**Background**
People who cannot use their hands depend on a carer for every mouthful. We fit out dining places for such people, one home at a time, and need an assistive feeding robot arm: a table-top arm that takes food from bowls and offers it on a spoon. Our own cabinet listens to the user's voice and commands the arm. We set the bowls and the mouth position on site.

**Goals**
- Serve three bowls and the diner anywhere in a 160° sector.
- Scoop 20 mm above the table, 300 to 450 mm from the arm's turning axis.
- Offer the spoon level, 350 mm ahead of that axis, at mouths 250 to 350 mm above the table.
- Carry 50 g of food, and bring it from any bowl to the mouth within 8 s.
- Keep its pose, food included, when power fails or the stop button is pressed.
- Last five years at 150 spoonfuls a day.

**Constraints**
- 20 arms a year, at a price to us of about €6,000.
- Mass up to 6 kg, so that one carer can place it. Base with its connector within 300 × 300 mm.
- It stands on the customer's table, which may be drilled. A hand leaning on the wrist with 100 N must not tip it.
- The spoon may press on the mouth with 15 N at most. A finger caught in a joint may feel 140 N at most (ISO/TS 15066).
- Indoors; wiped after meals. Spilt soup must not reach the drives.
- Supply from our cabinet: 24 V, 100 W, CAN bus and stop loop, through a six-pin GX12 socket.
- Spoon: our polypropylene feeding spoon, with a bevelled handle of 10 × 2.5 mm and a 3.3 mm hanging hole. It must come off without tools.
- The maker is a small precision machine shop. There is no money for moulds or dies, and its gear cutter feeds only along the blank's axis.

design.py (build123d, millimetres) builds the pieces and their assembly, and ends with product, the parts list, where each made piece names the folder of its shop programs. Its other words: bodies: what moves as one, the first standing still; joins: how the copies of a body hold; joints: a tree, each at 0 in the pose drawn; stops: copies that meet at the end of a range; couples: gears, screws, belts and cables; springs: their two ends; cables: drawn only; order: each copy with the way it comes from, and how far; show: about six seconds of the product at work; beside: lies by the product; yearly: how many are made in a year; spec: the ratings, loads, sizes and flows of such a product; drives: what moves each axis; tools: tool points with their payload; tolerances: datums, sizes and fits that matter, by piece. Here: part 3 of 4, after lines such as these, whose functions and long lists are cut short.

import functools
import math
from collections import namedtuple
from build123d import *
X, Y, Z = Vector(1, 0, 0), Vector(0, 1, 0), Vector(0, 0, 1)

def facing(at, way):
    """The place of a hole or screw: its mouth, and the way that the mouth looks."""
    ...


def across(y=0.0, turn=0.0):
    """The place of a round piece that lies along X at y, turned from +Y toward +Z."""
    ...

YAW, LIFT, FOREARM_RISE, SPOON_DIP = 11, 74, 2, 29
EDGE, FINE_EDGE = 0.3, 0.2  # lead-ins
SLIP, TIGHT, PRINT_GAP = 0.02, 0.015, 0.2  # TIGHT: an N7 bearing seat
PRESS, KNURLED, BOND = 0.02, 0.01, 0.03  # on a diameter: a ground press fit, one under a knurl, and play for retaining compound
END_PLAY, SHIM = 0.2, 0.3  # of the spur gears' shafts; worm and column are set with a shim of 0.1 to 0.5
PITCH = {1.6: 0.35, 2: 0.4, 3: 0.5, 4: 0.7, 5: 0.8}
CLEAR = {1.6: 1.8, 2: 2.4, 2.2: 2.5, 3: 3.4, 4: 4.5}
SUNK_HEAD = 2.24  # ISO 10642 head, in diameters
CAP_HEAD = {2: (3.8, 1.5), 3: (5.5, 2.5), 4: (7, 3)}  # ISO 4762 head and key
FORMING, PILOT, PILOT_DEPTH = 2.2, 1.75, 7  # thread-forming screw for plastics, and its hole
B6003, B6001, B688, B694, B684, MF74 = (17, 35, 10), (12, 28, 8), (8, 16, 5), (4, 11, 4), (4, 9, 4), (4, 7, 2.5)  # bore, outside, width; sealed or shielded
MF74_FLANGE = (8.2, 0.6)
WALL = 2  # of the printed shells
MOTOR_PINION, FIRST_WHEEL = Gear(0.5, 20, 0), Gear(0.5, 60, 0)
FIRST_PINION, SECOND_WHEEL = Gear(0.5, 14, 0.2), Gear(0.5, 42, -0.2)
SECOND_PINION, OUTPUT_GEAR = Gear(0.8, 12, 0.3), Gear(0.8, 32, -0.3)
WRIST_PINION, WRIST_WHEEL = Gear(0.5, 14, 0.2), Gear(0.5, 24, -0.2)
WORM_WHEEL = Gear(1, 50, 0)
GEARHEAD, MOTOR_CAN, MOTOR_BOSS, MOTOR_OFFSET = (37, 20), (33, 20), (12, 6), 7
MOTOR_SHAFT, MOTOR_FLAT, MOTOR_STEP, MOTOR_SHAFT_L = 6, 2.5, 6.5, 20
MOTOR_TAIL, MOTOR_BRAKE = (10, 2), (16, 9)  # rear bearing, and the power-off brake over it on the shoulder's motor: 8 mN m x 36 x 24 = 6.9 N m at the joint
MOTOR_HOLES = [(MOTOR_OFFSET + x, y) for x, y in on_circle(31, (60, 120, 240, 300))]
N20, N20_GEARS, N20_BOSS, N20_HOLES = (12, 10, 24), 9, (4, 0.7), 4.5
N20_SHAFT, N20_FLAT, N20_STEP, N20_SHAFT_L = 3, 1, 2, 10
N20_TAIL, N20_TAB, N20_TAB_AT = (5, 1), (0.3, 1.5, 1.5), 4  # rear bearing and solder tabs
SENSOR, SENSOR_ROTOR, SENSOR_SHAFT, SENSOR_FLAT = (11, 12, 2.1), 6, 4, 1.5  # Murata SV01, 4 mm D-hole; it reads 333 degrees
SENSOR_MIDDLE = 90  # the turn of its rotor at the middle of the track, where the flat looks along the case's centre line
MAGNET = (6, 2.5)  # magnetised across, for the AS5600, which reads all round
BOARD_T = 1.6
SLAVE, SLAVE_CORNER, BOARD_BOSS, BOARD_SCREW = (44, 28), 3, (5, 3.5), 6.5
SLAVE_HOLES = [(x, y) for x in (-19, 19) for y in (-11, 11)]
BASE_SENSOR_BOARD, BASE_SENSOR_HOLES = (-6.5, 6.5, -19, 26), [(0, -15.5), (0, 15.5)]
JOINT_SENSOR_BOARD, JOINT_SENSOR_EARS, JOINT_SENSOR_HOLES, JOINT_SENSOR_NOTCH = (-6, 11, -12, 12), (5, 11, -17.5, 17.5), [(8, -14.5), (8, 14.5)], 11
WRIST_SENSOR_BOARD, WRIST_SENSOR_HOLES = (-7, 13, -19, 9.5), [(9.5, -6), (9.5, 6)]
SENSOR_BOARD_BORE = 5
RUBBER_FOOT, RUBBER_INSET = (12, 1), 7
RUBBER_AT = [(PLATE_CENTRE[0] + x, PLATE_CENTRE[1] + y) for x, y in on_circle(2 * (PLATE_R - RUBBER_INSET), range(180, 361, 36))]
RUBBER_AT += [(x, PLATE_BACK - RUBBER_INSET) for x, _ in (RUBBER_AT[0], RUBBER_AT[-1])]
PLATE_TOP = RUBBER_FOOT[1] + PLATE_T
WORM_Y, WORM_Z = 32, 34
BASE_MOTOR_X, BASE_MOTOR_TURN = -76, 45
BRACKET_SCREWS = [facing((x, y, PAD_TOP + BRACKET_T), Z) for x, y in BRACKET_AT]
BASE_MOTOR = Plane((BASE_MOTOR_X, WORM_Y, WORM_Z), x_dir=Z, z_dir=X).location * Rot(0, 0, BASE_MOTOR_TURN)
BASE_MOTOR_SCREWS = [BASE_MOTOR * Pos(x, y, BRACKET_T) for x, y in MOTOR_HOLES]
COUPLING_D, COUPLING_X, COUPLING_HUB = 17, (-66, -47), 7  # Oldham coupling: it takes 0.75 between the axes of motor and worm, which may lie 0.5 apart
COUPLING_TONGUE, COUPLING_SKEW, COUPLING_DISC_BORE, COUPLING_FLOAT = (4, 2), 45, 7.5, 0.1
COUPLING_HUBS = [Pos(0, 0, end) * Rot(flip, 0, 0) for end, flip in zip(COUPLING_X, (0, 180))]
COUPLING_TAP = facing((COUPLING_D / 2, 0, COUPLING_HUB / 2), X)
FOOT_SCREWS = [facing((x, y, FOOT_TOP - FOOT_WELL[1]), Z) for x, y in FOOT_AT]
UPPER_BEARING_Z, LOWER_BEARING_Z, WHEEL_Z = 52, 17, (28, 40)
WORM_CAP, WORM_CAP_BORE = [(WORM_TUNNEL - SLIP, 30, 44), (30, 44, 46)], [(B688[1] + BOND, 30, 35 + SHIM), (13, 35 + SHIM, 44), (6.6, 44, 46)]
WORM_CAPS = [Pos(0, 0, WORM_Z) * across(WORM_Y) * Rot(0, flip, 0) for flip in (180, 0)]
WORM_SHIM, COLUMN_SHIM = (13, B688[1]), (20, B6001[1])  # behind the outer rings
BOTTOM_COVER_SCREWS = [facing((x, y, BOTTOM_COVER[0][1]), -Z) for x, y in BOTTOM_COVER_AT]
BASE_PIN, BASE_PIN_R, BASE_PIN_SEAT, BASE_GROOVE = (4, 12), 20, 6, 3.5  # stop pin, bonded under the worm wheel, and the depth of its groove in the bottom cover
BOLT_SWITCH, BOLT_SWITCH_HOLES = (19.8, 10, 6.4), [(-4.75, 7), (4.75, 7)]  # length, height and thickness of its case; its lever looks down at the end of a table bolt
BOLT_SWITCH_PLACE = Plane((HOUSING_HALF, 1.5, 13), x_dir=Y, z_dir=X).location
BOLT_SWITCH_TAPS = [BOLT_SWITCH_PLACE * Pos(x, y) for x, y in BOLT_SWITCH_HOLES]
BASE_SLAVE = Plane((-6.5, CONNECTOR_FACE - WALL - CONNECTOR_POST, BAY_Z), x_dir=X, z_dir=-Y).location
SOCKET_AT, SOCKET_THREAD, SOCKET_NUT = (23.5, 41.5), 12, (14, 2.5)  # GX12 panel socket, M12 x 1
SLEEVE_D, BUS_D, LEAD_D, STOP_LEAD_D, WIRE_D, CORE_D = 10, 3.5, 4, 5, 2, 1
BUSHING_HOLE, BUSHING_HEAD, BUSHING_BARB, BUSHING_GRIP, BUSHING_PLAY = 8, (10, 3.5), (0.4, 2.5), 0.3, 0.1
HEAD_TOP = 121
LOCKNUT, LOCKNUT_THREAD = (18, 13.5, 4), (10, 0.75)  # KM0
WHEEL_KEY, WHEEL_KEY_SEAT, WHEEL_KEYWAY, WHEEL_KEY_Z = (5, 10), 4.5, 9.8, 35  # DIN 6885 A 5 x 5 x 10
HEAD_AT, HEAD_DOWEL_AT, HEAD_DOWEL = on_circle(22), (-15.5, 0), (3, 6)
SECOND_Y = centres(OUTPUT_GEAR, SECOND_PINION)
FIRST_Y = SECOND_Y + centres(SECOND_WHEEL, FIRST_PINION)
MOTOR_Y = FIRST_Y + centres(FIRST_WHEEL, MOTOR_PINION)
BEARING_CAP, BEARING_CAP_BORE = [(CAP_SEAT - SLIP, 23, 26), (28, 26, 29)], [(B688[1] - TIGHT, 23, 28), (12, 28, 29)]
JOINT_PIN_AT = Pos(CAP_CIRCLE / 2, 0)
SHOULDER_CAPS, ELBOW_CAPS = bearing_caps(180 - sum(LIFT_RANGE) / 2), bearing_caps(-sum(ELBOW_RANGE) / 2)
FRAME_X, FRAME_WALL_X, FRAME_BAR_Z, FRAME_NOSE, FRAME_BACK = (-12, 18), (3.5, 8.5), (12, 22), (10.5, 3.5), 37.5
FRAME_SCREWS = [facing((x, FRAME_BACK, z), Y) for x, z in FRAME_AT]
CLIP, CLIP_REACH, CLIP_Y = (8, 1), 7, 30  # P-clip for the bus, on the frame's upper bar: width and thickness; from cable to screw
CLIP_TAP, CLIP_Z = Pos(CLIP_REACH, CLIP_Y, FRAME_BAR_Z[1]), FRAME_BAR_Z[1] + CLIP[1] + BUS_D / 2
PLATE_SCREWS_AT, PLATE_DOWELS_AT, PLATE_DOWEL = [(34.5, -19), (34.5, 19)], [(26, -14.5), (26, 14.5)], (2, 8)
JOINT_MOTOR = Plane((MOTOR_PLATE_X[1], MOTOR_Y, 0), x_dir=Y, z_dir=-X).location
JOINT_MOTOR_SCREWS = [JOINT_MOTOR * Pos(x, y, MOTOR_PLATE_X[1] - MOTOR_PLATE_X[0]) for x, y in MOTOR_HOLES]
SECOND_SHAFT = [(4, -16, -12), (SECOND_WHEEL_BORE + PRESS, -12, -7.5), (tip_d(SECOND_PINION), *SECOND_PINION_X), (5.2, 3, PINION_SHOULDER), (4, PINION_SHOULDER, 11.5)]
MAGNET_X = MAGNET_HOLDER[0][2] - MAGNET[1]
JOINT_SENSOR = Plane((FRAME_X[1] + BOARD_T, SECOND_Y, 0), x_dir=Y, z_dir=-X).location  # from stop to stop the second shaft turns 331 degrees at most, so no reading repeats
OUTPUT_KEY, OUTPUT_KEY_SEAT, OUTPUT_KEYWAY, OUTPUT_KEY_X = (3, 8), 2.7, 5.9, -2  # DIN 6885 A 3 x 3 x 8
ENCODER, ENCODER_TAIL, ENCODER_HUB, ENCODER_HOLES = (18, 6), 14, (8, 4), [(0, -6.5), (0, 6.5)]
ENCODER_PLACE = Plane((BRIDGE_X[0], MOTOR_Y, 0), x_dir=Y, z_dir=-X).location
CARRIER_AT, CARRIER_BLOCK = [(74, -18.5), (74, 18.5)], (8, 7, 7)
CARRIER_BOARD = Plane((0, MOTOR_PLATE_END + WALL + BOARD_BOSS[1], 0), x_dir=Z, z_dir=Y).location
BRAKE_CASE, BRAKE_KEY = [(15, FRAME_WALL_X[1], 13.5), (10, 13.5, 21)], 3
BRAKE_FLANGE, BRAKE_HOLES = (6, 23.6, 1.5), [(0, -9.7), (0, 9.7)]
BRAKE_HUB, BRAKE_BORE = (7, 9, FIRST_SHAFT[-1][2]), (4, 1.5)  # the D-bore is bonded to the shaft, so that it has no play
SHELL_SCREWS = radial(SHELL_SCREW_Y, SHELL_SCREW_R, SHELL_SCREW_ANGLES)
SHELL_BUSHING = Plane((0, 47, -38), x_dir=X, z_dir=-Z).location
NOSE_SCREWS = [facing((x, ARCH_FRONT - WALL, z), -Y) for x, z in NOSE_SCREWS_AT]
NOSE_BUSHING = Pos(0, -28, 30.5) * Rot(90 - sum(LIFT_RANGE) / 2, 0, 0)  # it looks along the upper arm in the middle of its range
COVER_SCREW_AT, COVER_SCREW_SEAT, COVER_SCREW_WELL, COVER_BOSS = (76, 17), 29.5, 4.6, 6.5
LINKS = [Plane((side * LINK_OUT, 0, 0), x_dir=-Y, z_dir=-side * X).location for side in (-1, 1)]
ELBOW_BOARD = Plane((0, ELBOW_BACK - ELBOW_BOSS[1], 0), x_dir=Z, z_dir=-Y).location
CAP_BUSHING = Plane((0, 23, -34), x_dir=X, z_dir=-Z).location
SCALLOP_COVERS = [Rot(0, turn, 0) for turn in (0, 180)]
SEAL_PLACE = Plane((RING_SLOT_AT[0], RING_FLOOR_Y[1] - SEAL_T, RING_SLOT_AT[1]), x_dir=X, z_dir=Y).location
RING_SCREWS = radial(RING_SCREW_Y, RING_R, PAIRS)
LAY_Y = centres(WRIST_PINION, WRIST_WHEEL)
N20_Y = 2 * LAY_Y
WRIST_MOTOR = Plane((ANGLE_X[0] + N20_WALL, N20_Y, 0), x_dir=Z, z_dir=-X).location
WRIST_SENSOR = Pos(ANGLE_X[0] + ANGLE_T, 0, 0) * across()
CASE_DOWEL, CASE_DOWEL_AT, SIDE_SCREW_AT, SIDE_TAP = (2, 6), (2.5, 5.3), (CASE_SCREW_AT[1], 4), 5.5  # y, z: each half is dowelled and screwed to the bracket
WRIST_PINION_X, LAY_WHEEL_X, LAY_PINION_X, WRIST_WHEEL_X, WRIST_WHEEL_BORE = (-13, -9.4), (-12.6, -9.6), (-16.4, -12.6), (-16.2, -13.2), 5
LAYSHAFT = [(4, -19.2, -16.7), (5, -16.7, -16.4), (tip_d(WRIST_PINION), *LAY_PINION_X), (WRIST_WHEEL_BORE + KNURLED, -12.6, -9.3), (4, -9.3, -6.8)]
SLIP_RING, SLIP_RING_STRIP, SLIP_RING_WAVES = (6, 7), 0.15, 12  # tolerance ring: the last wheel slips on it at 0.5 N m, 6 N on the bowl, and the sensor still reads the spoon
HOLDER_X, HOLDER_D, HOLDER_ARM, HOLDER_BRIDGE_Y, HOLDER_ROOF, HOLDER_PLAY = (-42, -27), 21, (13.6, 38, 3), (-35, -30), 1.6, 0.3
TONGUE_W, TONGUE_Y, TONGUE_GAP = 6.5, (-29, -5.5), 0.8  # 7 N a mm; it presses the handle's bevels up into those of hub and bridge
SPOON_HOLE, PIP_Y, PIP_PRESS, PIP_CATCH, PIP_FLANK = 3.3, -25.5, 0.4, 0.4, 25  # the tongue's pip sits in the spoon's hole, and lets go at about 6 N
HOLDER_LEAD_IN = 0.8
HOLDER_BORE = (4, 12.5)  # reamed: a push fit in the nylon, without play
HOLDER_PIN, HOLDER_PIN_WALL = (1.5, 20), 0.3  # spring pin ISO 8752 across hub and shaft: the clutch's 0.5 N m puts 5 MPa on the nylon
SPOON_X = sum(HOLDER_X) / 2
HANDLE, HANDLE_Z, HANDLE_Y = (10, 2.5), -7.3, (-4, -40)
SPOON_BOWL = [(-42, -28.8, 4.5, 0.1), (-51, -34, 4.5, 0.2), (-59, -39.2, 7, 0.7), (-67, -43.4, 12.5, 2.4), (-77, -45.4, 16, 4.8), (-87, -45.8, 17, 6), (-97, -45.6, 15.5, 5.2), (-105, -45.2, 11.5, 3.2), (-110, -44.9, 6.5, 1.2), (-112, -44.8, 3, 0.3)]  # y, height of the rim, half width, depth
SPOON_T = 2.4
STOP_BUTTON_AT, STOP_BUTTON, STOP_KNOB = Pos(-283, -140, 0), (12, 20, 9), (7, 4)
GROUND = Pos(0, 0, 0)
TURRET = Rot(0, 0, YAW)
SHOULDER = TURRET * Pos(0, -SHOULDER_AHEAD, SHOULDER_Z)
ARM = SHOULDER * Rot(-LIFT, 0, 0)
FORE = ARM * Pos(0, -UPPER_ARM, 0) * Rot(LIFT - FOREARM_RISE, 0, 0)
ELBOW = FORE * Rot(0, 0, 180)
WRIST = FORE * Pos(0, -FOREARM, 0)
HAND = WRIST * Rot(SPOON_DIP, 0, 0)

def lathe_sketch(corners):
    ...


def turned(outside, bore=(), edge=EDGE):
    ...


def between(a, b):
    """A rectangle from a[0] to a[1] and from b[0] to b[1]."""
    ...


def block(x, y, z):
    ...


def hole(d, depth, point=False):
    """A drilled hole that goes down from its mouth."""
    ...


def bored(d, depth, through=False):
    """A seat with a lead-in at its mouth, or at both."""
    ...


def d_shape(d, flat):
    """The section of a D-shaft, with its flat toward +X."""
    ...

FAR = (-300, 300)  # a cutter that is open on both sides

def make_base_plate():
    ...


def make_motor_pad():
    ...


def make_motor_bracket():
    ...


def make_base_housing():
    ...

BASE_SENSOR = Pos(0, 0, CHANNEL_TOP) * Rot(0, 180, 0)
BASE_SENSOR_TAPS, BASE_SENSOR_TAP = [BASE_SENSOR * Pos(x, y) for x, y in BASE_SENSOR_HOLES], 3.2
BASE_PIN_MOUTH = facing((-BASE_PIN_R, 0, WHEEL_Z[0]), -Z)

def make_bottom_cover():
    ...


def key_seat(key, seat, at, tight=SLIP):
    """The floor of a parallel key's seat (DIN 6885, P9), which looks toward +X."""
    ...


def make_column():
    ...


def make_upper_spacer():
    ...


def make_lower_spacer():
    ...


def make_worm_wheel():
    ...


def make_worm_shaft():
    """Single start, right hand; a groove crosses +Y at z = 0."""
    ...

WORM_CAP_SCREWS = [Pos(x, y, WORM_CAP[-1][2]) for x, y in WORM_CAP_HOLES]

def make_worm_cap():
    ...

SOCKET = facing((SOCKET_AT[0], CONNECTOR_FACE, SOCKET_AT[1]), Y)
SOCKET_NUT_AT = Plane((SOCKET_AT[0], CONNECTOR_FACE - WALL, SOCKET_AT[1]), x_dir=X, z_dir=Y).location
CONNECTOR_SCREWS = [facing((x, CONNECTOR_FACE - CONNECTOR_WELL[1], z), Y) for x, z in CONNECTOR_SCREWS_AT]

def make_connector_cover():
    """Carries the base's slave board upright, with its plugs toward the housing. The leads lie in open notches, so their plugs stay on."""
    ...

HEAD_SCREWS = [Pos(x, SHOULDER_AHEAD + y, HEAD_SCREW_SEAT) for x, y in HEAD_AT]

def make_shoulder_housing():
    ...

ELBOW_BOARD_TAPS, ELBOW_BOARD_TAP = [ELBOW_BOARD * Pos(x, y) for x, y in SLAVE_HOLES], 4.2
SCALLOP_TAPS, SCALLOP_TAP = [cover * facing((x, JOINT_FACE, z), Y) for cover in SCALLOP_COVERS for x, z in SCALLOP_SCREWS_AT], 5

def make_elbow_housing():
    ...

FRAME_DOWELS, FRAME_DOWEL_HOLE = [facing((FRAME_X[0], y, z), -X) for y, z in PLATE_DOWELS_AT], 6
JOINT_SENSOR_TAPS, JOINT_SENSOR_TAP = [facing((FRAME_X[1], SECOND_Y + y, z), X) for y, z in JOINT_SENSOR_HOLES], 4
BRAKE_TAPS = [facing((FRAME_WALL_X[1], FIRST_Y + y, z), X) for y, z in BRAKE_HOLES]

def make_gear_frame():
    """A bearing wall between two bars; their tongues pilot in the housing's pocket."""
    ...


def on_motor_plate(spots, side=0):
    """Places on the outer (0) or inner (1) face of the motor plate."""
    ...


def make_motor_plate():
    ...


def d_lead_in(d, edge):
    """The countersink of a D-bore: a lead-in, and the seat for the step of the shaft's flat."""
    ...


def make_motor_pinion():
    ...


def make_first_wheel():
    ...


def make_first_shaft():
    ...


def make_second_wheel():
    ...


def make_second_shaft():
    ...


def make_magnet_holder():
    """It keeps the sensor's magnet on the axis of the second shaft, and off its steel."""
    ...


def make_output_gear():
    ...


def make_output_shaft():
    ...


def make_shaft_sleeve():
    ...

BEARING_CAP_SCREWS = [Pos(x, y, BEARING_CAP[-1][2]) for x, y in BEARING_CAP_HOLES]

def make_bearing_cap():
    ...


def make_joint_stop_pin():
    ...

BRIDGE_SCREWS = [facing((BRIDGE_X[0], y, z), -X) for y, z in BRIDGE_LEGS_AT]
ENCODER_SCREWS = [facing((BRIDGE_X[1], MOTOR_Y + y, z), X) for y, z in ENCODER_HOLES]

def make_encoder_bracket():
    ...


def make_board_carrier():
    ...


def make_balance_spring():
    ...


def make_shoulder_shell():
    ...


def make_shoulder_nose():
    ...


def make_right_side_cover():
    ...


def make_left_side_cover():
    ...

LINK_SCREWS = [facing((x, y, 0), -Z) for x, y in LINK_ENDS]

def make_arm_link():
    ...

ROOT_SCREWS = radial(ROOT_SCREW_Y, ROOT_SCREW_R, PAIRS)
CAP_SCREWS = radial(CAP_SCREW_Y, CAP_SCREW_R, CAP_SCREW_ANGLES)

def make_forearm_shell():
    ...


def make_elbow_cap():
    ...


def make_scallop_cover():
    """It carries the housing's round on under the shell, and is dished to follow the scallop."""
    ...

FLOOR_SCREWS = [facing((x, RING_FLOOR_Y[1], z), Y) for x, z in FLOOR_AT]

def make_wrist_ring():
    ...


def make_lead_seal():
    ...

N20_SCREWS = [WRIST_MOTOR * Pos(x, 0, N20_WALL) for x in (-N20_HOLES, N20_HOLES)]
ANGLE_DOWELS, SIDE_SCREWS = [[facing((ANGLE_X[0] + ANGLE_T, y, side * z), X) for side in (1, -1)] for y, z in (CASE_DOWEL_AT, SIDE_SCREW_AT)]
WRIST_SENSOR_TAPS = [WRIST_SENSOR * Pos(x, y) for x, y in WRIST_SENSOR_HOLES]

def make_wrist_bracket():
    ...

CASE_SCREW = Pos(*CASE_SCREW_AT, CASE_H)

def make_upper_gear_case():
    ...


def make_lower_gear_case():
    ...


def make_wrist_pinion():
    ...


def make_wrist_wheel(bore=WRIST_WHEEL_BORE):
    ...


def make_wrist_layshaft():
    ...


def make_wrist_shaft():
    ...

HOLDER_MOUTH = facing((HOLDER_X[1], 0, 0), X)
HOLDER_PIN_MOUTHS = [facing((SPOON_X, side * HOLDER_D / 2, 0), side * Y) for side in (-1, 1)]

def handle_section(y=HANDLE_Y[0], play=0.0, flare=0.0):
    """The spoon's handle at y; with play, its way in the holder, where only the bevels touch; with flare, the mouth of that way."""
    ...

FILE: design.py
def make_spoon_holder():
    """A hub that is pinned to the wrist shaft, and a channel with a bridge and a sprung tongue: the spoon pulls out for washing."""
    width, length, thickness = HOLDER_ARM
    sides, floor, top = (SPOON_X - width / 2, SPOON_X + width / 2), HANDLE_Z - HOLDER_PLAY, HANDLE_Z + HANDLE[1] + HOLDER_PLAY
    channel, run = HANDLE[0] / 2 + HOLDER_PLAY, 1 / math.tan(math.radians(PIP_FLANK))
    with BuildPart() as holder:
        with BuildSketch(Plane.YZ.offset(HOLDER_X[0])):
            Circle(HOLDER_D / 2)
        extrude(amount=HOLDER_X[1] - HOLDER_X[0])
        fillet(holder.edges().filter_by(GeomType.CIRCLE), 0.8)
        add(block(sides, (-length, 0), (HANDLE_Z - thickness, top)))
        add(block((SPOON_X - channel, SPOON_X + channel), (-length, -HOLDER_D / 2), (floor, top)), mode=Mode.SUBTRACT)
        add(block(sides, HOLDER_BRIDGE_Y, (floor, top + HOLDER_ROOF)))
        extrude(handle_section(HANDLE_Y[0] + HOLDER_PLAY, HOLDER_PLAY), length, dir=-Y, mode=Mode.SUBTRACT)
        for y, flare in ((HOLDER_BRIDGE_Y[0], HOLDER_LEAD_IN), (-HOLDER_D / 2, 2 * HOLDER_LEAD_IN)):
            loft([handle_section(y, HOLDER_PLAY, flare).face(), handle_section(y + 2 * flare, HOLDER_PLAY).face()], mode=Mode.SUBTRACT)
        with BuildSketch(Plane.XY.offset(floor)):
            for gap, mode in ((TONGUE_GAP, Mode.ADD), (0, Mode.SUBTRACT)):
                add(between((SPOON_X - TONGUE_W / 2 - gap, SPOON_X + TONGUE_W / 2 + gap), (TONGUE_Y[0] - gap, TONGUE_Y[1])), mode=mode)
        extrude(amount=-thickness, mode=Mode.SUBTRACT)
        with Locations((SPOON_X, PIP_Y, floor)):
            Cone(SPOON_HOLE / 2 + run * (HOLDER_PLAY + PIP_PRESS), SPOON_HOLE / 2 - run * PIP_CATCH, HOLDER_PLAY + PIP_PRESS + PIP_CATCH, align=(Align.CENTER, Align.CENTER, Align.MIN))
        with Locations(HOLDER_MOUTH):
            add([hole(*HOLDER_BORE, point=True), d_lead_in(HOLDER_BORE[0], HOLDER_LEAD_IN)], mode=Mode.SUBTRACT)
        with Locations(HOLDER_PIN_MOUTHS[0]):
            add(hole(HOLDER_PIN[0], HOLDER_D), mode=Mode.SUBTRACT)
    return holder.part


# ================================================================ Boards


def make_slave_board():
    with BuildPart() as board:
        with BuildSketch():
            RectangleRounded(*SLAVE, SLAVE_CORNER)
            with Locations(*SLAVE_HOLES):
                Circle(CLEAR[2] / 2, mode=Mode.SUBTRACT)
        extrude(amount=BOARD_T)
    return board.part


def sensor_board_outline(size, holes):
    with BuildSketch() as sketch:
        add(between(size[:2], size[2:]))
        fillet(sketch.vertices(), 1)
        Circle(SENSOR_BOARD_BORE / 2, mode=Mode.SUBTRACT)
        with Locations(*holes):
            Circle(CLEAR[2] / 2, mode=Mode.SUBTRACT)
    return sketch.sketch


def make_base_sensor_board():
    with BuildPart() as board:
        extrude(sensor_board_outline(BASE_SENSOR_BOARD, BASE_SENSOR_HOLES), BOARD_T, dir=Z)
    return board.part


def make_joint_sensor_board():
    """It bridges the frame's bars, with its chip over the magnet and a notch for the elbow's brake."""
    with BuildPart() as board:
        with BuildSketch() as outline:
            for size in (JOINT_SENSOR_BOARD, JOINT_SENSOR_EARS):
                add(between(size[:2], size[2:]))
            fillet(outline.vertices(), 1)
            with Locations((FIRST_Y - SECOND_Y, 0)):
                Circle(JOINT_SENSOR_NOTCH / 2, mode=Mode.SUBTRACT)
            with Locations(*JOINT_SENSOR_HOLES):
                Circle(CLEAR[2] / 2, mode=Mode.SUBTRACT)
        extrude(amount=BOARD_T)
    return board.part


def make_wrist_sensor_board():
    with BuildPart() as board:
        extrude(sensor_board_outline(WRIST_SENSOR_BOARD, WRIST_SENSOR_HOLES), BOARD_T, dir=Z)
    return board.part


# ================================================================ Bought parts


def make_spoon():
    """A polypropylene feeding spoon: a bevelled handle with a hanging hole, which runs out into a level bowl."""
    level = Rot(-SPOON_DIP, 0, 0)

    def scoop(y, z, half, depth):
        with BuildSketch(Plane(level * Plane.XZ.offset(-y).location)) as sketch:
            with BuildLine():
                for drop in (0, SPOON_T):
                    ThreePointArc((SPOON_X - half, z - drop), (SPOON_X, z - drop - depth), (SPOON_X + half, z - drop))
                for x in (SPOON_X - half, SPOON_X + half):
                    Line((x, z), (x, z - SPOON_T))
            make_face()
        return sketch.sketch.face()

    with BuildSketch(Plane.XZ.offset(-HANDLE_Y[1])) as neck:
        add(between((SPOON_X - HANDLE[0] / 2, SPOON_X + HANDLE[0] / 2), (HANDLE_Z, HANDLE_Z + HANDLE[1])))
    with BuildPart() as spoon:
        extrude(handle_section(), HANDLE_Y[0] - HANDLE_Y[1], dir=-Y)
        chamfer(spoon.faces().sort_by(Axis.Y)[-1].edges(), EDGE)
        loft([neck.sketch.face(), *[scoop(*row) for row in SPOON_BOWL]])
        with Locations((SPOON_X, PIP_Y, HANDLE_Z + HANDLE[1])):
            add(hole(SPOON_HOLE, HANDLE[1]), mode=Mode.SUBTRACT)
    return spoon.part


def make_inner_ring(size):
    bore, outside, width = size
    with BuildPart() as ring:
        revolve(turned([(bore + 0.32 * (outside - bore), 0, width)], [(bore, 0, width)], 0.15), Axis.Z)
    return ring.part


def make_outer_ring(size, flange=None):
    bore, outside, width = size
    steps = [(flange[0], 0, flange[1]), (outside, flange[1], width)] if flange else [(outside, 0, width)]
    with BuildPart() as ring:
        revolve(turned(steps, [(bore + 0.32 * (outside - bore) + 0.4, 0, width)], 0.15 if flange else 0.3), Axis.Z)
    return ring.part


def make_sunk_screw(d, length):
    head, tip = SUNK_HEAD * d / 2, 0.1 * d
    with BuildPart() as screw:
        revolve(lathe_sketch([(0, 0), (0, -length), (d / 2 - tip, -length), (d / 2, tip - length), (d / 2, d / 2 - head), (head, 0)]), Axis.Z)
        with BuildSketch():
            RegularPolygon(0.32 * d, 6, major_radius=False)
        extrude(amount=-0.44 * d, mode=Mode.SUBTRACT)
    return screw.part


def make_cap_screw(d, length):
    head, key = CAP_HEAD[d]
    with BuildPart() as screw:
        revolve(turned([(d, -length, 0)], edge=0.1 * d), Axis.Z)
        Cylinder(d / 2, d, align=(Align.CENTER, Align.CENTER, Align.CENTER))
        Cylinder(head / 2, d, align=(Align.CENTER, Align.CENTER, Align.MIN))
        chamfer(screw.edges().sort_by(Axis.Z)[-1], 0.08 * d)
        with BuildSketch(Plane.XY.offset(d)):
            RegularPolygon(key / 2, 6, major_radius=False)
        extrude(amount=-0.55 * d, mode=Mode.SUBTRACT)
    return screw.part


def make_forming_screw(length):
    with BuildPart() as screw:
        Cylinder(2, 1.6, align=(Align.CENTER, Align.CENTER, Align.MIN))
        fillet(screw.edges().sort_by(Axis.Z)[-1], 0.8)
        Cylinder(FORMING / 2, length, align=(Align.CENTER, Align.CENTER, Align.MAX))
        with BuildSketch(Plane.XY.offset(1.6)):
            Rectangle(2, 0.5)
            Rectangle(0.5, 2)
        extrude(amount=-1, mode=Mode.SUBTRACT)
    return screw.part


def make_set_screw(d, length):
    with BuildPart() as screw:
        revolve(turned([(d, -length, 0)], edge=0.11 * d), Axis.Z)
        with BuildSketch():
            RegularPolygon(d / 4, 6, major_radius=False)
        extrude(amount=-0.39 * length, mode=Mode.SUBTRACT)
    return screw.part


def make_dowel(d, length):
    with BuildPart() as dowel:
        revolve(turned([(d, 0, length)], edge=0.1 * d), Axis.Z)
    return dowel.part


def make_key(key, seat, at):
    with BuildPart() as piece:
        extrude(key_seat(key, seat, at, tight=0), key[0])
    return piece.part


def make_locknut():
    outside, face, height = LOCKNUT
    with BuildPart() as nut:
        revolve(lathe_sketch([(LOCKNUT_THREAD[0] / 2, 0), (outside / 2, 0), (outside / 2, height - 1.3), (face / 2, height), (LOCKNUT_THREAD[0] / 2, height)]), Axis.Z)
        with PolarLocations(outside / 2, 4):
            Box(4, 3, 2 * height, mode=Mode.SUBTRACT)
    return nut.part


def make_gearhead():
    with BuildPart() as head:
        with Locations((MOTOR_OFFSET, 0)):
            Cylinder(GEARHEAD[0] / 2, GEARHEAD[1], align=(Align.CENTER, Align.CENTER, Align.MAX))
        chamfer(head.edges().filter_by(GeomType.CIRCLE), 0.4)
        Cylinder(MOTOR_BOSS[0] / 2 - SLIP, MOTOR_BOSS[1], align=(Align.CENTER, Align.CENTER, Align.MIN))
        with Locations((0, 0, MOTOR_BOSS[1])):
            add(hole(MOTOR_SHAFT + 0.05, MOTOR_BOSS[1] + 8), mode=Mode.SUBTRACT)
        with Locations(*MOTOR_HOLES):
            add(hole(3, 6), mode=Mode.SUBTRACT)
    return head.part


def make_motor(flange=False):
    back = -GEARHEAD[1] - MOTOR_CAN[1]
    with BuildPart() as motor:
        with Locations((MOTOR_OFFSET, 0, back)):
            Cylinder(MOTOR_CAN[0] / 2, MOTOR_CAN[1], align=(Align.CENTER, Align.CENTER, Align.MIN))
            fillet(motor.edges().sort_by(Axis.Z)[0], 1.5)
            Cylinder(MOTOR_TAIL[0] / 2, MOTOR_TAIL[1], align=(Align.CENTER, Align.CENTER, Align.MAX))
            with Locations((-11, 0), (11, 0)):
                Box(0.5, 2.8, 2.5, align=(Align.CENTER, Align.CENTER, Align.MAX))
        if flange:
            with BuildSketch(Plane.XY.offset(-GEARHEAD[1])):
                with Locations((MOTOR_OFFSET, 0)):
                    RectangleRounded(GEARHEAD[0] + 1, GEARHEAD[0] + 3, 9, rotation=-BASE_MOTOR_TURN)
            extrude(amount=-1.5)
    return motor.part

def make_motor_brake():
    """Springs close it on the motor's own shaft, and its coil opens it."""
    (d, length), back = MOTOR_BRAKE, -GEARHEAD[1] - MOTOR_CAN[1]
    with BuildPart() as brake:
        with Locations(facing((MOTOR_OFFSET, 0, back), Z)):
            add(hole(d, length))
            chamfer(brake.edges().sort_by(Axis.Z)[0], 0.5)
            add(hole(*MOTOR_TAIL), mode=Mode.SUBTRACT)
    return brake.part


def make_motor_terminal():
    """The white terminal block on the side of the base motor."""
    with BuildPart() as terminal:
        add(block((MOTOR_OFFSET - 5, MOTOR_OFFSET + 5), (MOTOR_CAN[0] / 2 - 1, MOTOR_CAN[0] / 2 + 5), (-GEARHEAD[1] - MOTOR_CAN[1] + 2, -GEARHEAD[1] - 1.5)))
        fillet(terminal.edges().filter_by(Axis.Z).group_by(Axis.Y)[-1], 1)
        with Locations((MOTOR_OFFSET, 0)):
            Cylinder(MOTOR_CAN[0] / 2, FAR[1], mode=Mode.SUBTRACT)
    return terminal.part


def make_motor_shaft(d=MOTOR_SHAFT, flat=MOTOR_FLAT, span=(-8, MOTOR_SHAFT_L), round_to=MOTOR_STEP):
    with BuildPart() as shaft:
        revolve(turned([(d, *span)], edge=0.05 * d), Axis.Z)
        add(block((flat, d), FAR, (round_to, span[1])), mode=Mode.SUBTRACT)
    return shaft.part


def make_wrist_motor():
    width, thickness, length = N20
    with BuildPart() as motor:
        with BuildSketch():
            Rectangle(width, thickness)
        extrude(amount=-N20_GEARS)
        with BuildSketch():
            Circle(width / 2)
            Rectangle(width, thickness, mode=Mode.INTERSECT)
        extrude(amount=-length)
        Cylinder(N20_BOSS[0] / 2 - SLIP, N20_BOSS[1], align=(Align.CENTER, Align.CENTER, Align.MIN))
        with Locations((0, 0, -length)):
            Cylinder(N20_TAIL[0] / 2, N20_TAIL[1], align=(Align.CENTER, Align.CENTER, Align.MAX))
            with Locations((-N20_TAB_AT, 0), (N20_TAB_AT, 0)):
                Box(*N20_TAB, align=(Align.CENTER, Align.CENTER, Align.MAX))
        with Locations((0, 0, N20_BOSS[1])):
            add(hole(N20_SHAFT + 0.05, 6.7), mode=Mode.SUBTRACT)
        with Locations((-N20_HOLES, 0), (N20_HOLES, 0)):
            add(hole(1.6, 2.5), mode=Mode.SUBTRACT)
    return motor.part


def make_encoder():
    d, height = ENCODER
    with BuildPart() as encoder:
        with BuildSketch():
            Circle(d / 2)
            add(between((0, ENCODER_TAIL), (-d / 2, d / 2)))
        extrude(amount=height)
        chamfer(encoder.faces().sort_by(Axis.Z)[-1].edges(), 0.8)
        revolve(turned([(ENCODER_HUB[0] + 0.2, 0, ENCODER_HUB[1] + 0.5), (MOTOR_SHAFT + 0.6, ENCODER_HUB[1] + 0.5, height)], edge=0), Axis.Z, mode=Mode.SUBTRACT)
        add(block((ENCODER_TAIL - 3, ENCODER_TAIL), (-4, 4), (1.5, 4.5)), mode=Mode.SUBTRACT)
        with Locations(*[facing((x, y, 0), -Z) for x, y in ENCODER_HOLES]):
            add(hole(2, 4.5), mode=Mode.SUBTRACT)
    return encoder.part


def make_encoder_hub():
    with BuildPart() as hub:
        with BuildSketch(Plane.XY.offset(0.3)):
            Circle(ENCODER_HUB[0] / 2)
            add(d_shape(MOTOR_SHAFT + SLIP, MOTOR_FLAT), mode=Mode.SUBTRACT)
        extrude(amount=ENCODER_HUB[1])
    return hub.part


def make_angle_sensor():
    with BuildPart() as sensor:
        with BuildSketch() as outline:
            Rectangle(*SENSOR[:2])
            chamfer(outline.vertices().group_by(Axis.Y)[-1], 3)
        extrude(amount=SENSOR[2])
        revolve(turned([(SENSOR_ROTOR + 1.5, 0, 1.4), (SENSOR_ROTOR, 1.4, SENSOR[2])], edge=0), Axis.Z, mode=Mode.SUBTRACT)
    return sensor.part


def make_sensor_rotor():
    with BuildPart() as rotor:
        revolve(turned([(SENSOR_ROTOR + 1.4, 0.1, 1.3), (SENSOR_ROTOR - 0.06, 1.3, SENSOR[2])], edge=0), Axis.Z)
        extrude(d_shape(SENSOR_SHAFT, SENSOR_FLAT), SENSOR[2], mode=Mode.SUBTRACT)
    return rotor.part


def make_socket():
    with BuildPart() as socket:
        revolve(turned([(9, -11, -7), (SOCKET_THREAD, -7, 0), (15, 0, 2), (SOCKET_THREAD, 2, 8)], edge=0.2), Axis.Z)
        with Locations((0, 0, 8)):
            add(hole(9.5, 6), mode=Mode.SUBTRACT)
        with BuildSketch(Plane.XY.offset(2)):
            with PolarLocations(2.6, 6):
                Circle(0.5)
            with Locations((0, 4.5)):
                Rectangle(1.2, 1.2)
        extrude(amount=5)
    return socket.part


def make_socket_nut():
    with BuildPart() as nut:
        with BuildSketch():
            RegularPolygon(SOCKET_NUT[0] / 2, 6, major_radius=False)
            Circle(SOCKET_THREAD / 2, mode=Mode.SUBTRACT)
        extrude(amount=-SOCKET_NUT[1])
    return nut.part


def make_cable_bushing():
    """A split strain-relief bushing, shut: its hole keeps it squeezed on the jacket. The origin lies under its head."""
    (head, height), (barb, nose) = BUSHING_HEAD, BUSHING_BARB
    bore, neck, catch = (BUS_D - BUSHING_GRIP) / 2, (BUSHING_HOLE - BUSHING_PLAY) / 2, -WALL - BUSHING_PLAY
    corners = [(bore, catch - nose), (neck - barb, catch - nose), (BUSHING_HOLE / 2 + barb, catch), (neck, catch), (neck, 0), (head / 2, 0), (head / 2, height), (bore + 1, height), (bore, height - 1)]
    with BuildPart() as bushing:
        revolve(lathe_sketch(corners), Axis.Z)
        chamfer(bushing.faces().sort_by(Axis.Z)[-1].outer_wire().edges(), 0.5)
        add(block((0, FAR[1]), (-BUSHING_PLAY, BUSHING_PLAY), FAR), mode=Mode.SUBTRACT)
    return bushing.part


def make_coupling_hub():
    width, height = COUPLING_TONGUE
    with BuildPart() as hub:
        revolve(turned([(COUPLING_D, 0, COUPLING_HUB)]), Axis.Z)
        with BuildSketch(Plane.XY.offset(COUPLING_HUB)):
            Circle(COUPLING_D / 2 - EDGE)
            Rectangle(COUPLING_D, width, rotation=COUPLING_SKEW, mode=Mode.INTERSECT)
        extrude(amount=height)
        with Locations(facing((0, 0, 0), -Z)):
            add(bored(MOTOR_SHAFT, COUPLING_HUB + height), mode=Mode.SUBTRACT)
        with Locations(COUPLING_TAP):
            add(hole(4, COUPLING_D / 2), mode=Mode.SUBTRACT)
    return hub.part


def make_coupling_disc():
    """It slides on the tongues of the two hubs, which lie crosswise."""
    span = COUPLING_X[0] + COUPLING_HUB + COUPLING_FLOAT, COUPLING_X[1] - COUPLING_HUB - COUPLING_FLOAT
    with BuildPart() as disc:
        revolve(turned([(COUPLING_D, *span)], [(COUPLING_DISC_BORE, *span)], edge=0), Axis.Z)
        for hub in COUPLING_HUBS:
            with BuildSketch(Plane(hub).offset(COUPLING_HUB + COUPLING_FLOAT)):
                Rectangle(2 * COUPLING_D, COUPLING_TONGUE[0], rotation=COUPLING_SKEW)
            extrude(amount=COUPLING_TONGUE[1], mode=Mode.SUBTRACT)
    return disc.part


def make_rubber_foot():
    d, height = RUBBER_FOOT
    with BuildPart() as foot:
        Cone(d / 2 - height, d / 2, height, align=(Align.CENTER, Align.CENTER, Align.MAX))
    return foot.part


def make_elbow_brake():
    """The case, with its flange and the socket of its setting screw."""
    width, length, thickness = BRAKE_FLANGE
    with BuildPart() as case:
        revolve(turned(BRAKE_CASE), Axis.Z)
        with BuildSketch(Plane.XY.offset(BRAKE_CASE[0][1])):
            RectangleRounded(width, length, 1)
            with Locations(*BRAKE_HOLES):
                Circle(CLEAR[2] / 2, mode=Mode.SUBTRACT)
        extrude(amount=thickness)
        revolve(turned([(BRAKE_HUB[0] + 2 * BOND, BRAKE_CASE[0][1], BRAKE_HUB[2] + END_PLAY)], edge=0), Axis.Z, mode=Mode.SUBTRACT)
        with BuildSketch(Plane.XY.offset(BRAKE_CASE[-1][2])):
            RegularPolygon(BRAKE_KEY / 2, 6, major_radius=False)
        extrude(amount=-2, mode=Mode.SUBTRACT)
    return case.part


def make_elbow_brake_hub():
    with BuildPart() as hub:
        revolve(turned([BRAKE_HUB], edge=FINE_EDGE), Axis.Z)
        extrude(d_shape(*BRAKE_BORE), FAR[1], both=True, mode=Mode.SUBTRACT)
    return hub.part


def make_spring_pin():
    """A slotted pin as fitted; it springs against its holes."""
    d, length = HOLDER_PIN
    with BuildPart() as pin:
        revolve(turned([(d + BOND, -length / 2, length / 2)], [(d - 2 * HOLDER_PIN_WALL, -length / 2, length / 2)]), Axis.Z)
        add(block((0, d), (-FINE_EDGE / 4, FINE_EDGE / 4), FAR), mode=Mode.SUBTRACT)
    return pin.part


def make_slip_ring():
    """A tolerance ring as fitted: a split strip that springs onto the shaft, and whose waves press into the wheel's bore."""
    (bore, outside), (start, end) = SLIP_RING, WRIST_WHEEL_X
    with BuildPart() as ring:
        with BuildSketch(Plane.XY.offset(start)):
            Circle(bore / 2 + SLIP_RING_STRIP)
            with PolarLocations(bore / 2, SLIP_RING_WAVES, start_angle=180 / SLIP_RING_WAVES):
                Circle(0.6 * (outside - bore))
            Circle(outside / 2 + PRESS, mode=Mode.INTERSECT)
            Circle(bore / 2 - PRESS, mode=Mode.SUBTRACT)
            add(between((0, outside), (-SLIP_RING_STRIP / 2, SLIP_RING_STRIP / 2)), mode=Mode.SUBTRACT)
        extrude(amount=end - start)
    return ring.part


def make_magnet():
    with BuildPart() as magnet:
        revolve(turned([(MAGNET[0], 0, MAGNET[1])], edge=FINE_EDGE), Axis.Z)
    return magnet.part


def make_shim(size):
    with BuildPart() as shim:
        revolve(turned([(size[1], 0, SHIM)], [(size[0], 0, SHIM)], edge=0), Axis.Z)
    return shim.part


def make_cable_clip():
    """A nylon P-clip, shut; its origin lies under the screw."""
    width, thickness = CLIP
    with BuildPart() as clip:
        with BuildSketch(Plane.XZ):
            add(between((-CLIP_REACH, width / 2), (0, 2 * thickness)))
            with Locations((-CLIP_REACH, thickness + BUS_D / 2)):
                Circle(BUS_D / 2 + thickness)
                Circle(BUS_D / 2, mode=Mode.SUBTRACT)
        extrude(amount=width / 2, both=True)
        Hole(CLEAR[3] / 2)
    return clip.part


def make_bolt_switch():
    """A sealed microswitch, drawn as the end of its table bolt holds it shut."""
    length, height, thickness = BOLT_SWITCH
    with BuildPart() as switch:
        add(block((-length / 2, length / 2), (0, height), (0, thickness)))
        for x in ((-7, -6.6), (-2, 0)):  # hinge and plunger
            add(block(x, (-1.8, 1), (1.6, 4.8)))
        add(block((-7, 8.5), (-2, -1.6), (1.6, 4.8)))
        with Locations(*[(x, y, thickness) for x, y in BOLT_SWITCH_HOLES]):
            add(hole(CLEAR[2], thickness), mode=Mode.SUBTRACT)
    return switch.part


def make_stop_button():
    with BuildPart() as button:
        Box(*STOP_BUTTON, align=(Align.CENTER, Align.CENTER, Align.MIN))
        fillet(button.edges(), 1.5)
        with Locations((0, 0, STOP_BUTTON[2])):
            add(hole(STOP_KNOB[0], 2), mode=Mode.SUBTRACT)
    return button.part


def make_stop_knob():
    with BuildPart() as knob:
        with Locations((0, 0, STOP_BUTTON[2] - 2)):
            Cylinder(STOP_KNOB[0] / 2, STOP_KNOB[1] + 2, align=(Align.CENTER, Align.CENTER, Align.MIN))
        fillet(knob.edges().sort_by(Axis.Z)[-1], 1)
    return knob.part


# ================================================================ Assembly


def meshed(driver, turn, follower):
    """How far a gear is turned that meshes with the one before it, on the +Y side of that one."""
    return 180 + 180 / follower.teeth - turn * driver.teeth / follower.teeth


def at(frame, *point):
    return [round(v, 3) for v in (frame * Pos(*point)).position]


def way(frame, direction):
    return [round(v, 5) for v in (frame * Pos(direction)).position - frame.position]


WORM_TURN = 90 - (90 - YAW) * WORM_WHEEL.teeth % 360
WORM_PLACE = Pos(0, 0, WORM_Z) * across(WORM_Y, WORM_TURN)
DRIVES = (SHOULDER, ELBOW)
OUTPUT_TURNS = (-LIFT, LIFT - FOREARM_RISE + 180)
OUTPUTS = [drive * across(0, turn) for drive, turn in zip(DRIVES, OUTPUT_TURNS)]
JOINT_CAPS = [drive * cap for drive, caps in zip(DRIVES, (SHOULDER_CAPS, ELBOW_CAPS)) for cap in caps]
SECOND_SHAFTS = [drive * across(SECOND_Y, meshed(OUTPUT_GEAR, turn, SECOND_PINION)) for drive, turn in zip(DRIVES, OUTPUT_TURNS)]
FIRST_TURN, PINION_TURN = meshed(SECOND_WHEEL, 0, FIRST_PINION), meshed(FIRST_WHEEL, 0, MOTOR_PINION)
FIRST_SHAFTS = [drive * across(FIRST_Y, FIRST_TURN) for drive in DRIVES]
LAY_TURN = N20_TURN = meshed(WRIST_WHEEL, 0, WRIST_PINION)
WRIST_OUTPUT = HAND * across()
WRIST_BEARINGS = [across(y) * place for y in (0, LAY_Y) for place in (Pos(0, 0, LAYSHAFT[0][2]) * Rot(0, 180, 0), Pos(0, 0, LAYSHAFT[-1][1]))]
SECOND_BEARINGS = [drive * across(SECOND_Y) * Pos(0, 0, x) for drive in DRIVES for x in (SECOND_SHAFT[0][1], FRAME_WALL_X[0])]
WHEEL_BEARINGS, FIRST_BEARINGS = [[drive * across(FIRST_Y) * Pos(0, 0, x) for drive in DRIVES] for x in (SECOND_SHAFT[0][1], FRAME_WALL_X[0])]
ON_BOARD = Pos(0, 0, BOARD_T)
SLAVES = [BASE_SLAVE, SHOULDER * CARRIER_BOARD, ELBOW * CARRIER_BOARD, ELBOW * ELBOW_BOARD]
SENSORS = [BASE_SENSOR * Rot(0, 0, 180), WRIST * WRIST_SENSOR]
BUSHINGS = [SHOULDER * SHELL_BUSHING, SHOULDER * NOSE_BUSHING, FORE * CAP_BUSHING]

if __name__ == "__main__":
    gearhead, motor, motor_shaft = make_gearhead(), make_motor(), make_motor_shaft()
    worm_cap, bearing_cap, arm_link, slave_board = make_worm_cap(), make_bearing_cap(), make_arm_link(), make_slave_board()
    gear_frame, motor_plate, encoder_bracket, board_carrier = make_gear_frame(), make_motor_plate(), make_encoder_bracket(), make_board_carrier()
    motor_pinion, first_wheel, first_shaft, second_wheel, second_shaft = make_motor_pinion(), make_first_wheel(), make_first_shaft(), make_second_wheel(), make_second_shaft()
    output_gear, output_shaft, shaft_sleeve, magnet_holder, magnet = make_output_gear(), make_output_shaft(), make_shaft_sleeve(), make_magnet_holder(), make_magnet()
    coupling_hub, scallop_cover = make_coupling_hub(), make_scallop_cover()
    rubber_foot, joint_pin, case_dowel = make_rubber_foot(), make_joint_stop_pin(), make_dowel(*CASE_DOWEL)
    output_key, encoder, encoder_hub = make_key(OUTPUT_KEY, OUTPUT_KEY_SEAT, OUTPUT_KEY_X), make_encoder(), make_encoder_hub()
    angle_sensor, sensor_rotor, plate_dowel = make_angle_sensor(), make_sensor_rotor(), make_dowel(*PLATE_DOWEL)
    inner_688, outer_688, inner_684, outer_684 = make_inner_ring(B688), make_outer_ring(B688), make_inner_ring(B684), make_outer_ring(B684)
    inner_694, outer_694, inner_mf74, outer_mf74 = make_inner_ring(B694), make_outer_ring(B694), make_inner_ring(MF74), make_outer_ring(MF74, MF74_FLANGE)
    worm_shim, cable_bushing, cable_clip, joint_sensor_board = make_shim(WORM_SHIM), make_cable_bushing(), make_cable_clip(), make_joint_sensor_board()
    sunk = {size: make_sunk_screw(*size) for size in ((1.6, 3), (2, 5), (2, 6), (2, 8), (2, 12), (FORMING, 6.5), (3, 8), (3, 10), (4, 16))}
    cap = {size: make_cap_screw(*size) for size in ((2, 4), (2, 5), (2, 6), (2, 10), (3, 6), (3, 8), (3, 20), (3, 25), (4, 8))}
    board_screw, forming_8, set_screw = make_forming_screw(BOARD_SCREW), make_forming_screw(8), make_set_screw(4, 5)
    assembly = Compound(children=[
        Pos(0, 0, RUBBER_FOOT[1]) * make_base_plate(),  # Base plate-1
        *[Pos(x, y, RUBBER_FOOT[1]) * rubber_foot for x, y in RUBBER_AT],  # Rubber foot
        Pos(0, 0, PLATE_TOP) * make_motor_pad(),  # Motor pad-1
        GROUND * make_motor_bracket(),  # Motor bracket-1
        *[place * sunk[4, 16] for place in BRACKET_SCREWS],  # Bracket screw
        BASE_MOTOR * gearhead,  # Base gearhead-1
        BASE_MOTOR * make_motor(flange=True),  # Base motor-1
        BASE_MOTOR * make_motor_terminal(),  # Base motor terminal-1
        WORM_PLACE * Pos(0, 0, BASE_MOTOR_X) * motor_shaft,  # Base motor shaft-1
        *[place * cap[3, 8] for place in BASE_MOTOR_SCREWS],  # Base motor screw
        *[WORM_PLACE * place * coupling_hub for place in COUPLING_HUBS],  # Coupling
        WORM_PLACE * make_coupling_disc(),  # Coupling disc-1
        *[WORM_PLACE * place * facing((MOTOR_FLAT + 5, 0, COUPLING_HUB / 2), X) * set_screw for place in COUPLING_HUBS],  # Coupling screw
        GROUND * make_base_housing(),  # Base housing-1
        *[place * cap[4, 8] for place in FOOT_SCREWS],  # Foot screw
        BOLT_SWITCH_PLACE * make_bolt_switch(),  # Bolt switch-1
        *[place * Pos(0, 0, BOLT_SWITCH[2]) * cap[2, 10] for place in BOLT_SWITCH_TAPS],  # Bolt switch screw
        WORM_PLACE * make_worm_shaft(),  # Worm shaft-1
        *[place * worm_cap for place in WORM_CAPS],  # Worm cap
        *[place * Pos(0, 0, WORM_CAP[0][1]) * inner_688 for place in WORM_CAPS],  # Worm bearing inner
        *[place * Pos(0, 0, WORM_CAP[0][1]) * outer_688 for place in WORM_CAPS],  # Worm bearing outer
        *[place * Pos(0, 0, WORM_CAP[0][1] + B688[2]) * worm_shim for place in WORM_CAPS],  # Worm shim
        *[place * screw * sunk[2, 6] for place in WORM_CAPS for screw in WORM_CAP_SCREWS],  # Worm cap screw
        TURRET * make_column(),  # Column-1
        Pos(0, 0, UPPER_BEARING_Z) * make_inner_ring(B6003),  # Upper bearing inner-1
        Pos(0, 0, UPPER_BEARING_Z) * make_outer_ring(B6003),  # Upper bearing outer-1
        TURRET * make_upper_spacer(),  # Upper spacer-1
        TURRET * make_key(WHEEL_KEY, WHEEL_KEY_SEAT, WHEEL_KEY_Z),  # Wheel key-1
        TURRET * make_worm_wheel(),  # Worm wheel-1
        TURRET * BASE_PIN_MOUTH * Pos(0, 0, -BASE_PIN_SEAT) * make_dowel(*BASE_PIN),  # Base stop pin-1
        TURRET * make_lower_spacer(),  # Lower spacer-1
        Pos(0, 0, LOWER_BEARING_Z) * make_inner_ring(B6001),  # Lower bearing inner-1
        Pos(0, 0, LOWER_BEARING_Z) * make_outer_ring(B6001),  # Lower bearing outer-1
        Pos(0, 0, LOWER_BEARING_Z - SHIM) * make_shim(COLUMN_SHIM),  # Column shim-1
        GROUND * make_bottom_cover(),  # Bottom cover-1
        *[place * sunk[3, 10] for place in BOTTOM_COVER_SCREWS],  # Bottom cover screw
        TURRET * Pos(0, 0, LOWER_BEARING_Z - LOCKNUT[2]) * make_locknut(),  # Locknut-1
        BASE_SENSOR * make_base_sensor_board(),  # Base sensor board-1
        *[place * ON_BOARD * angle_sensor for place in SENSORS],  # Angle sensor
        SENSORS[0] * ON_BOARD * Rot(0, 0, SENSOR_MIDDLE - YAW) * sensor_rotor,  # Sensor rotor-1
        *[place * ON_BOARD * cap[2, 4] for place in BASE_SENSOR_TAPS],  # Sensor screw
        GROUND * make_connector_cover(),  # Connector cover-1
        SOCKET * make_socket(),  # Socket-1
        SOCKET_NUT_AT * make_socket_nut(),  # Socket nut-1
        *[place * cap[3, 25] for place in CONNECTOR_SCREWS],  # Connector screw
        *[place * slave_board for place in SLAVES],  # Slave board
        *[place * Pos(x, y, BOARD_T) * board_screw for place in SLAVES[:3] for x, y in SLAVE_HOLES],  # Board screw
        *[ELBOW * place * ON_BOARD * cap[2, 5] for place in ELBOW_BOARD_TAPS],  # Elbow board screw
        STOP_BUTTON_AT * make_stop_button(),  # Stop button-1
        STOP_BUTTON_AT * make_stop_knob(),  # Stop knob-1
        TURRET * Pos(*HEAD_DOWEL_AT, HEAD_TOP - HEAD_DOWEL[1] / 2) * make_dowel(*HEAD_DOWEL),  # Head dowel-1
        SHOULDER * make_shoulder_housing(),  # Shoulder housing-1
        *[SHOULDER * place * cap[3, 8] for place in HEAD_SCREWS],  # Head screw
        ELBOW * make_elbow_housing(),  # Elbow housing-1
        *[place * output_shaft for place in OUTPUTS],  # Output shaft
        *[place * output_key for place in OUTPUTS],  # Output key
        *[place * output_gear for place in OUTPUTS],  # Output gear
        *[place * shaft_sleeve for place in OUTPUTS],  # Shaft sleeve
        SHOULDER * across() * make_balance_spring(),  # Balance spring-1
        *[place * bearing_cap for place in JOINT_CAPS],  # Bearing cap
        *[place * JOINT_PIN_AT * joint_pin for place in JOINT_CAPS],  # Joint stop pin
        *[place * Pos(0, 0, BEARING_CAP[0][1]) * inner_688 for place in JOINT_CAPS],  # Joint bearing inner
        *[place * Pos(0, 0, BEARING_CAP[0][1]) * outer_688 for place in JOINT_CAPS],  # Joint bearing outer
        *[place * screw * sunk[2, 6] for place in JOINT_CAPS for screw in BEARING_CAP_SCREWS],  # Bearing cap screw
        *[drive * gear_frame for drive in DRIVES],  # Gear frame
        *[drive * place * cap[3, 20] for drive in DRIVES for place in FRAME_SCREWS],  # Frame screw
        *[drive * motor_plate for drive in DRIVES],  # Motor plate
        *[drive * place * Pos(0, 0, -PLATE_DOWEL[1] / 2) * plate_dowel for drive in DRIVES for place in FRAME_DOWELS],  # Plate dowel
        *[drive * place * sunk[3, 10] for drive in DRIVES for place in on_motor_plate(PLATE_SCREWS_AT)],  # Plate screw
        *[place * inner_694 for place in SECOND_BEARINGS],  # Second bearing inner
        *[place * outer_694 for place in SECOND_BEARINGS],  # Second bearing outer
        *[place * inner_684 for place in FIRST_BEARINGS],  # First bearing inner
        *[place * outer_684 for place in FIRST_BEARINGS],  # First bearing outer
        *[place * inner_694 for place in WHEEL_BEARINGS],  # Wheel bearing inner
        *[place * outer_694 for place in WHEEL_BEARINGS],  # Wheel bearing outer
        *[place * second_shaft for place in SECOND_SHAFTS],  # Second shaft
        *[drive * across(SECOND_Y) * second_wheel for drive in DRIVES],  # Second wheel
        *[place * first_shaft for place in FIRST_SHAFTS],  # First shaft
        ELBOW * across(FIRST_Y) * make_elbow_brake(),  # Elbow brake-1
        FIRST_SHAFTS[1] * make_elbow_brake_hub(),  # Elbow brake hub-1
        *[ELBOW * place * Pos(0, 0, BRAKE_FLANGE[2]) * cap[2, 6] for place in BRAKE_TAPS],  # Brake screw
        *[drive * across(FIRST_Y) * first_wheel for drive in DRIVES],  # First wheel
        *[drive * across(MOTOR_Y, PINION_TURN) * motor_pinion for drive in DRIVES],  # Motor pinion
        SHOULDER * JOINT_MOTOR * gearhead,  # Shoulder gearhead-1
        SHOULDER * JOINT_MOTOR * motor,  # Shoulder motor-1
        SHOULDER * JOINT_MOTOR * make_motor_brake(),  # Shoulder brake-1
        SHOULDER * JOINT_MOTOR * Rot(0, 0, -PINION_TURN) * motor_shaft,  # Shoulder motor shaft-1
        ELBOW * JOINT_MOTOR * gearhead,  # Joint gearhead-1
        ELBOW * JOINT_MOTOR * motor,  # Joint motor-1
        ELBOW * JOINT_MOTOR * Rot(0, 0, -PINION_TURN) * motor_shaft,  # Joint motor shaft-1
        *[drive * place * sunk[3, 8] for drive in DRIVES for place in JOINT_MOTOR_SCREWS],  # Joint motor screw
        *[drive * encoder_bracket for drive in DRIVES],  # Encoder bracket
        *[drive * ENCODER_PLACE * encoder for drive in DRIVES],  # Encoder
        *[drive * ENCODER_PLACE * Rot(0, 0, -PINION_TURN) * encoder_hub for drive in DRIVES],  # Encoder hub
        *[drive * place * sunk[2, 5] for drive in DRIVES for place in ENCODER_SCREWS],  # Encoder screw
        *[drive * place * sunk[2, 12] for drive in DRIVES for place in BRIDGE_SCREWS],  # Leg screw
        *[drive * board_carrier for drive in DRIVES],  # Board carrier
        *[drive * place * make_forming_screw(10) for drive in DRIVES for place in on_motor_plate(CARRIER_AT)],  # Carrier screw
        SHOULDER * make_shoulder_nose(),  # Shoulder nose-1
        *[SHOULDER * place * cap[2, 6] for place in NOSE_SCREWS],  # Nose screw
        SHOULDER * make_shoulder_shell(),  # Shoulder shell-1
        *[SHOULDER * place * sunk[2, 8] for place in SHELL_SCREWS],  # Shell screw
        SHOULDER * make_left_side_cover(),  # Left side cover-1
        SHOULDER * make_right_side_cover(),  # Right side cover-1
        *[SHOULDER * facing((side * COVER_SCREW_SEAT, *COVER_SCREW_AT), side * X) * forming_8 for side in (-1, 1)],  # Side cover screw
        *[ARM * place * arm_link for place in LINKS],  # Arm link
        *[ARM * place * screw * sunk[3, 10] for place in LINKS for screw in LINK_SCREWS],  # Link screw
        *[ELBOW * place * scallop_cover for place in SCALLOP_COVERS],  # Scallop cover
        *[ELBOW * place * Pos(0, 0, WALL) * cap[2, 6] for place in SCALLOP_TAPS],  # Scallop cover screw
        FORE * make_forearm_shell(),  # Forearm shell-1
        *[FORE * place * sunk[2, 6] for place in ROOT_SCREWS],  # Root screw
        FORE * make_elbow_cap(),  # Elbow cap-1
        *[FORE * place * sunk[2, 6] for place in CAP_SCREWS],  # Elbow cap screw
        WRIST * make_wrist_ring(),  # Wrist ring-1
        WRIST * SEAL_PLACE * make_lead_seal(),  # Lead seal-1
        *[WRIST * place * sunk[FORMING, 6.5] for place in RING_SCREWS],  # Ring screw
        WRIST * make_wrist_bracket(),  # Wrist bracket-1
        WRIST * make_upper_gear_case(),  # Upper gear case-1
        WRIST * make_lower_gear_case(),  # Lower gear case-1
        WRIST * CASE_SCREW * sunk[2, 12],  # Case screw-1
        *[WRIST * place * Pos(0, 0, -CASE_DOWEL[1]) * case_dowel for place in ANGLE_DOWELS],  # Case dowel
        *[WRIST * place * sunk[2, 8] for place in SIDE_SCREWS],  # Side screw
        *[WRIST * place * cap[2, 6] for place in FLOOR_SCREWS],  # Floor screw
        WRIST * WRIST_MOTOR * make_wrist_motor(),  # Wrist motor-1
        WRIST * WRIST_MOTOR * Rot(0, 0, 90 - N20_TURN) * make_motor_shaft(N20_SHAFT, N20_FLAT, (-6, N20_SHAFT_L), N20_STEP),  # Wrist motor shaft-1
        *[WRIST * place * sunk[1.6, 3] for place in N20_SCREWS],  # Wrist motor screw
        WRIST * across(N20_Y, N20_TURN) * make_wrist_pinion(),  # Wrist pinion-1
        WRIST * across(LAY_Y, LAY_TURN) * make_wrist_layshaft(),  # Wrist layshaft-1
        WRIST * across(LAY_Y) * Pos(0, 0, LAY_WHEEL_X[0] - WRIST_WHEEL_X[0]) * make_wrist_wheel(),  # Wrist wheel-1
        WRIST * across() * make_wrist_wheel(SLIP_RING[1]),  # Clutch wheel-1

        WRIST_OUTPUT * make_slip_ring(),  # Tolerance ring-1
        WRIST_OUTPUT * make_wrist_shaft(),  # Wrist shaft-1
        *[WRIST * place * inner_mf74 for place in WRIST_BEARINGS],  # Wrist bearing inner
        *[WRIST * place * outer_mf74 for place in WRIST_BEARINGS],  # Wrist bearing outer
        WRIST * WRIST_SENSOR * make_wrist_sensor_board(),  # Wrist sensor board-1
        WRIST * WRIST_SENSOR * ON_BOARD * Rot(0, 0, SPOON_DIP) * sensor_rotor,  # Sensor rotor-2
        *[WRIST * place * ON_BOARD * cap[2, 4] for place in WRIST_SENSOR_TAPS],  # Sensor screw
        *[drive * JOINT_SENSOR * joint_sensor_board for drive in DRIVES],  # Joint sensor board
        *[place * magnet_holder for place in SECOND_SHAFTS],  # Magnet holder
        *[place * Pos(0, 0, MAGNET_X) * magnet for place in SECOND_SHAFTS],  # Sensor magnet
        *[drive * place * ON_BOARD * cap[2, 5] for drive in DRIVES for place in JOINT_SENSOR_TAPS],  # Joint sensor screw
        *[place * cable_bushing for place in BUSHINGS],  # Cable bushing
        *[drive * CLIP_TAP * cable_clip for drive in DRIVES],  # Cable clip
        *[drive * CLIP_TAP * Pos(0, 0, 2 * CLIP[1]) * cap[3, 6] for drive in DRIVES],  # Clip screw
        HAND * make_spoon_holder(),  # Spoon holder-1
        HAND * facing((SPOON_X, 0, 0), Y) * make_spring_pin(),  # Holder pin-1
        HAND * make_spoon(),  # Spoon-1
    ])


# ================================================================ The product


def made(name, material, finish):
    return {name: {"folder": name.lower().replace(" ", "_"), "material": material, "finish": finish}}


def bought(name, *pieces, **more):
    return {piece: {"bought": name, **more} for piece in pieces}


def screws(name, *pieces):
    return bought(name, *pieces, finish="stainless steel")


def copies(name, first, last=None):
    return [f"{name}-{k}" for k in range(first, (last or first) + 1)]


def nth(k, name, count=1):
    """The copies that belong to the k-th of several like groups."""
    return copies(name, k * count + 1, (k + 1) * count)


def one(*names):
    return [f"{name}-1" for name in names]


def female(d, holes, depth, down=-1):
    return [{"male": False, "d": d, "pitch": PITCH[d], "from": [x, y, 0], "to": [x, y, down * depth]} for x, y in holes]


def forming(length, start=0):
    return [{"male": True, "d": FORMING, "pitch": -1, "from": [0, 0, -start], "to": [0, 0, -length]}]


def put(names, frame=None, direction=Z, travel=30, **more):
    return {"put": names, **({"from": way(frame, direction), "travel": travel} if frame else {}), **more}


def screw_in(names, frame, places, travel=25):
    """A step for each screw, along its own axis."""
    return [put([name], frame * place, Z, travel) for name, place in zip(names, places)]


def group(name, steps, frame, direction, travel):
    return [{"group": name, "steps": steps}, put([f"@{name}"], frame, direction, travel)]
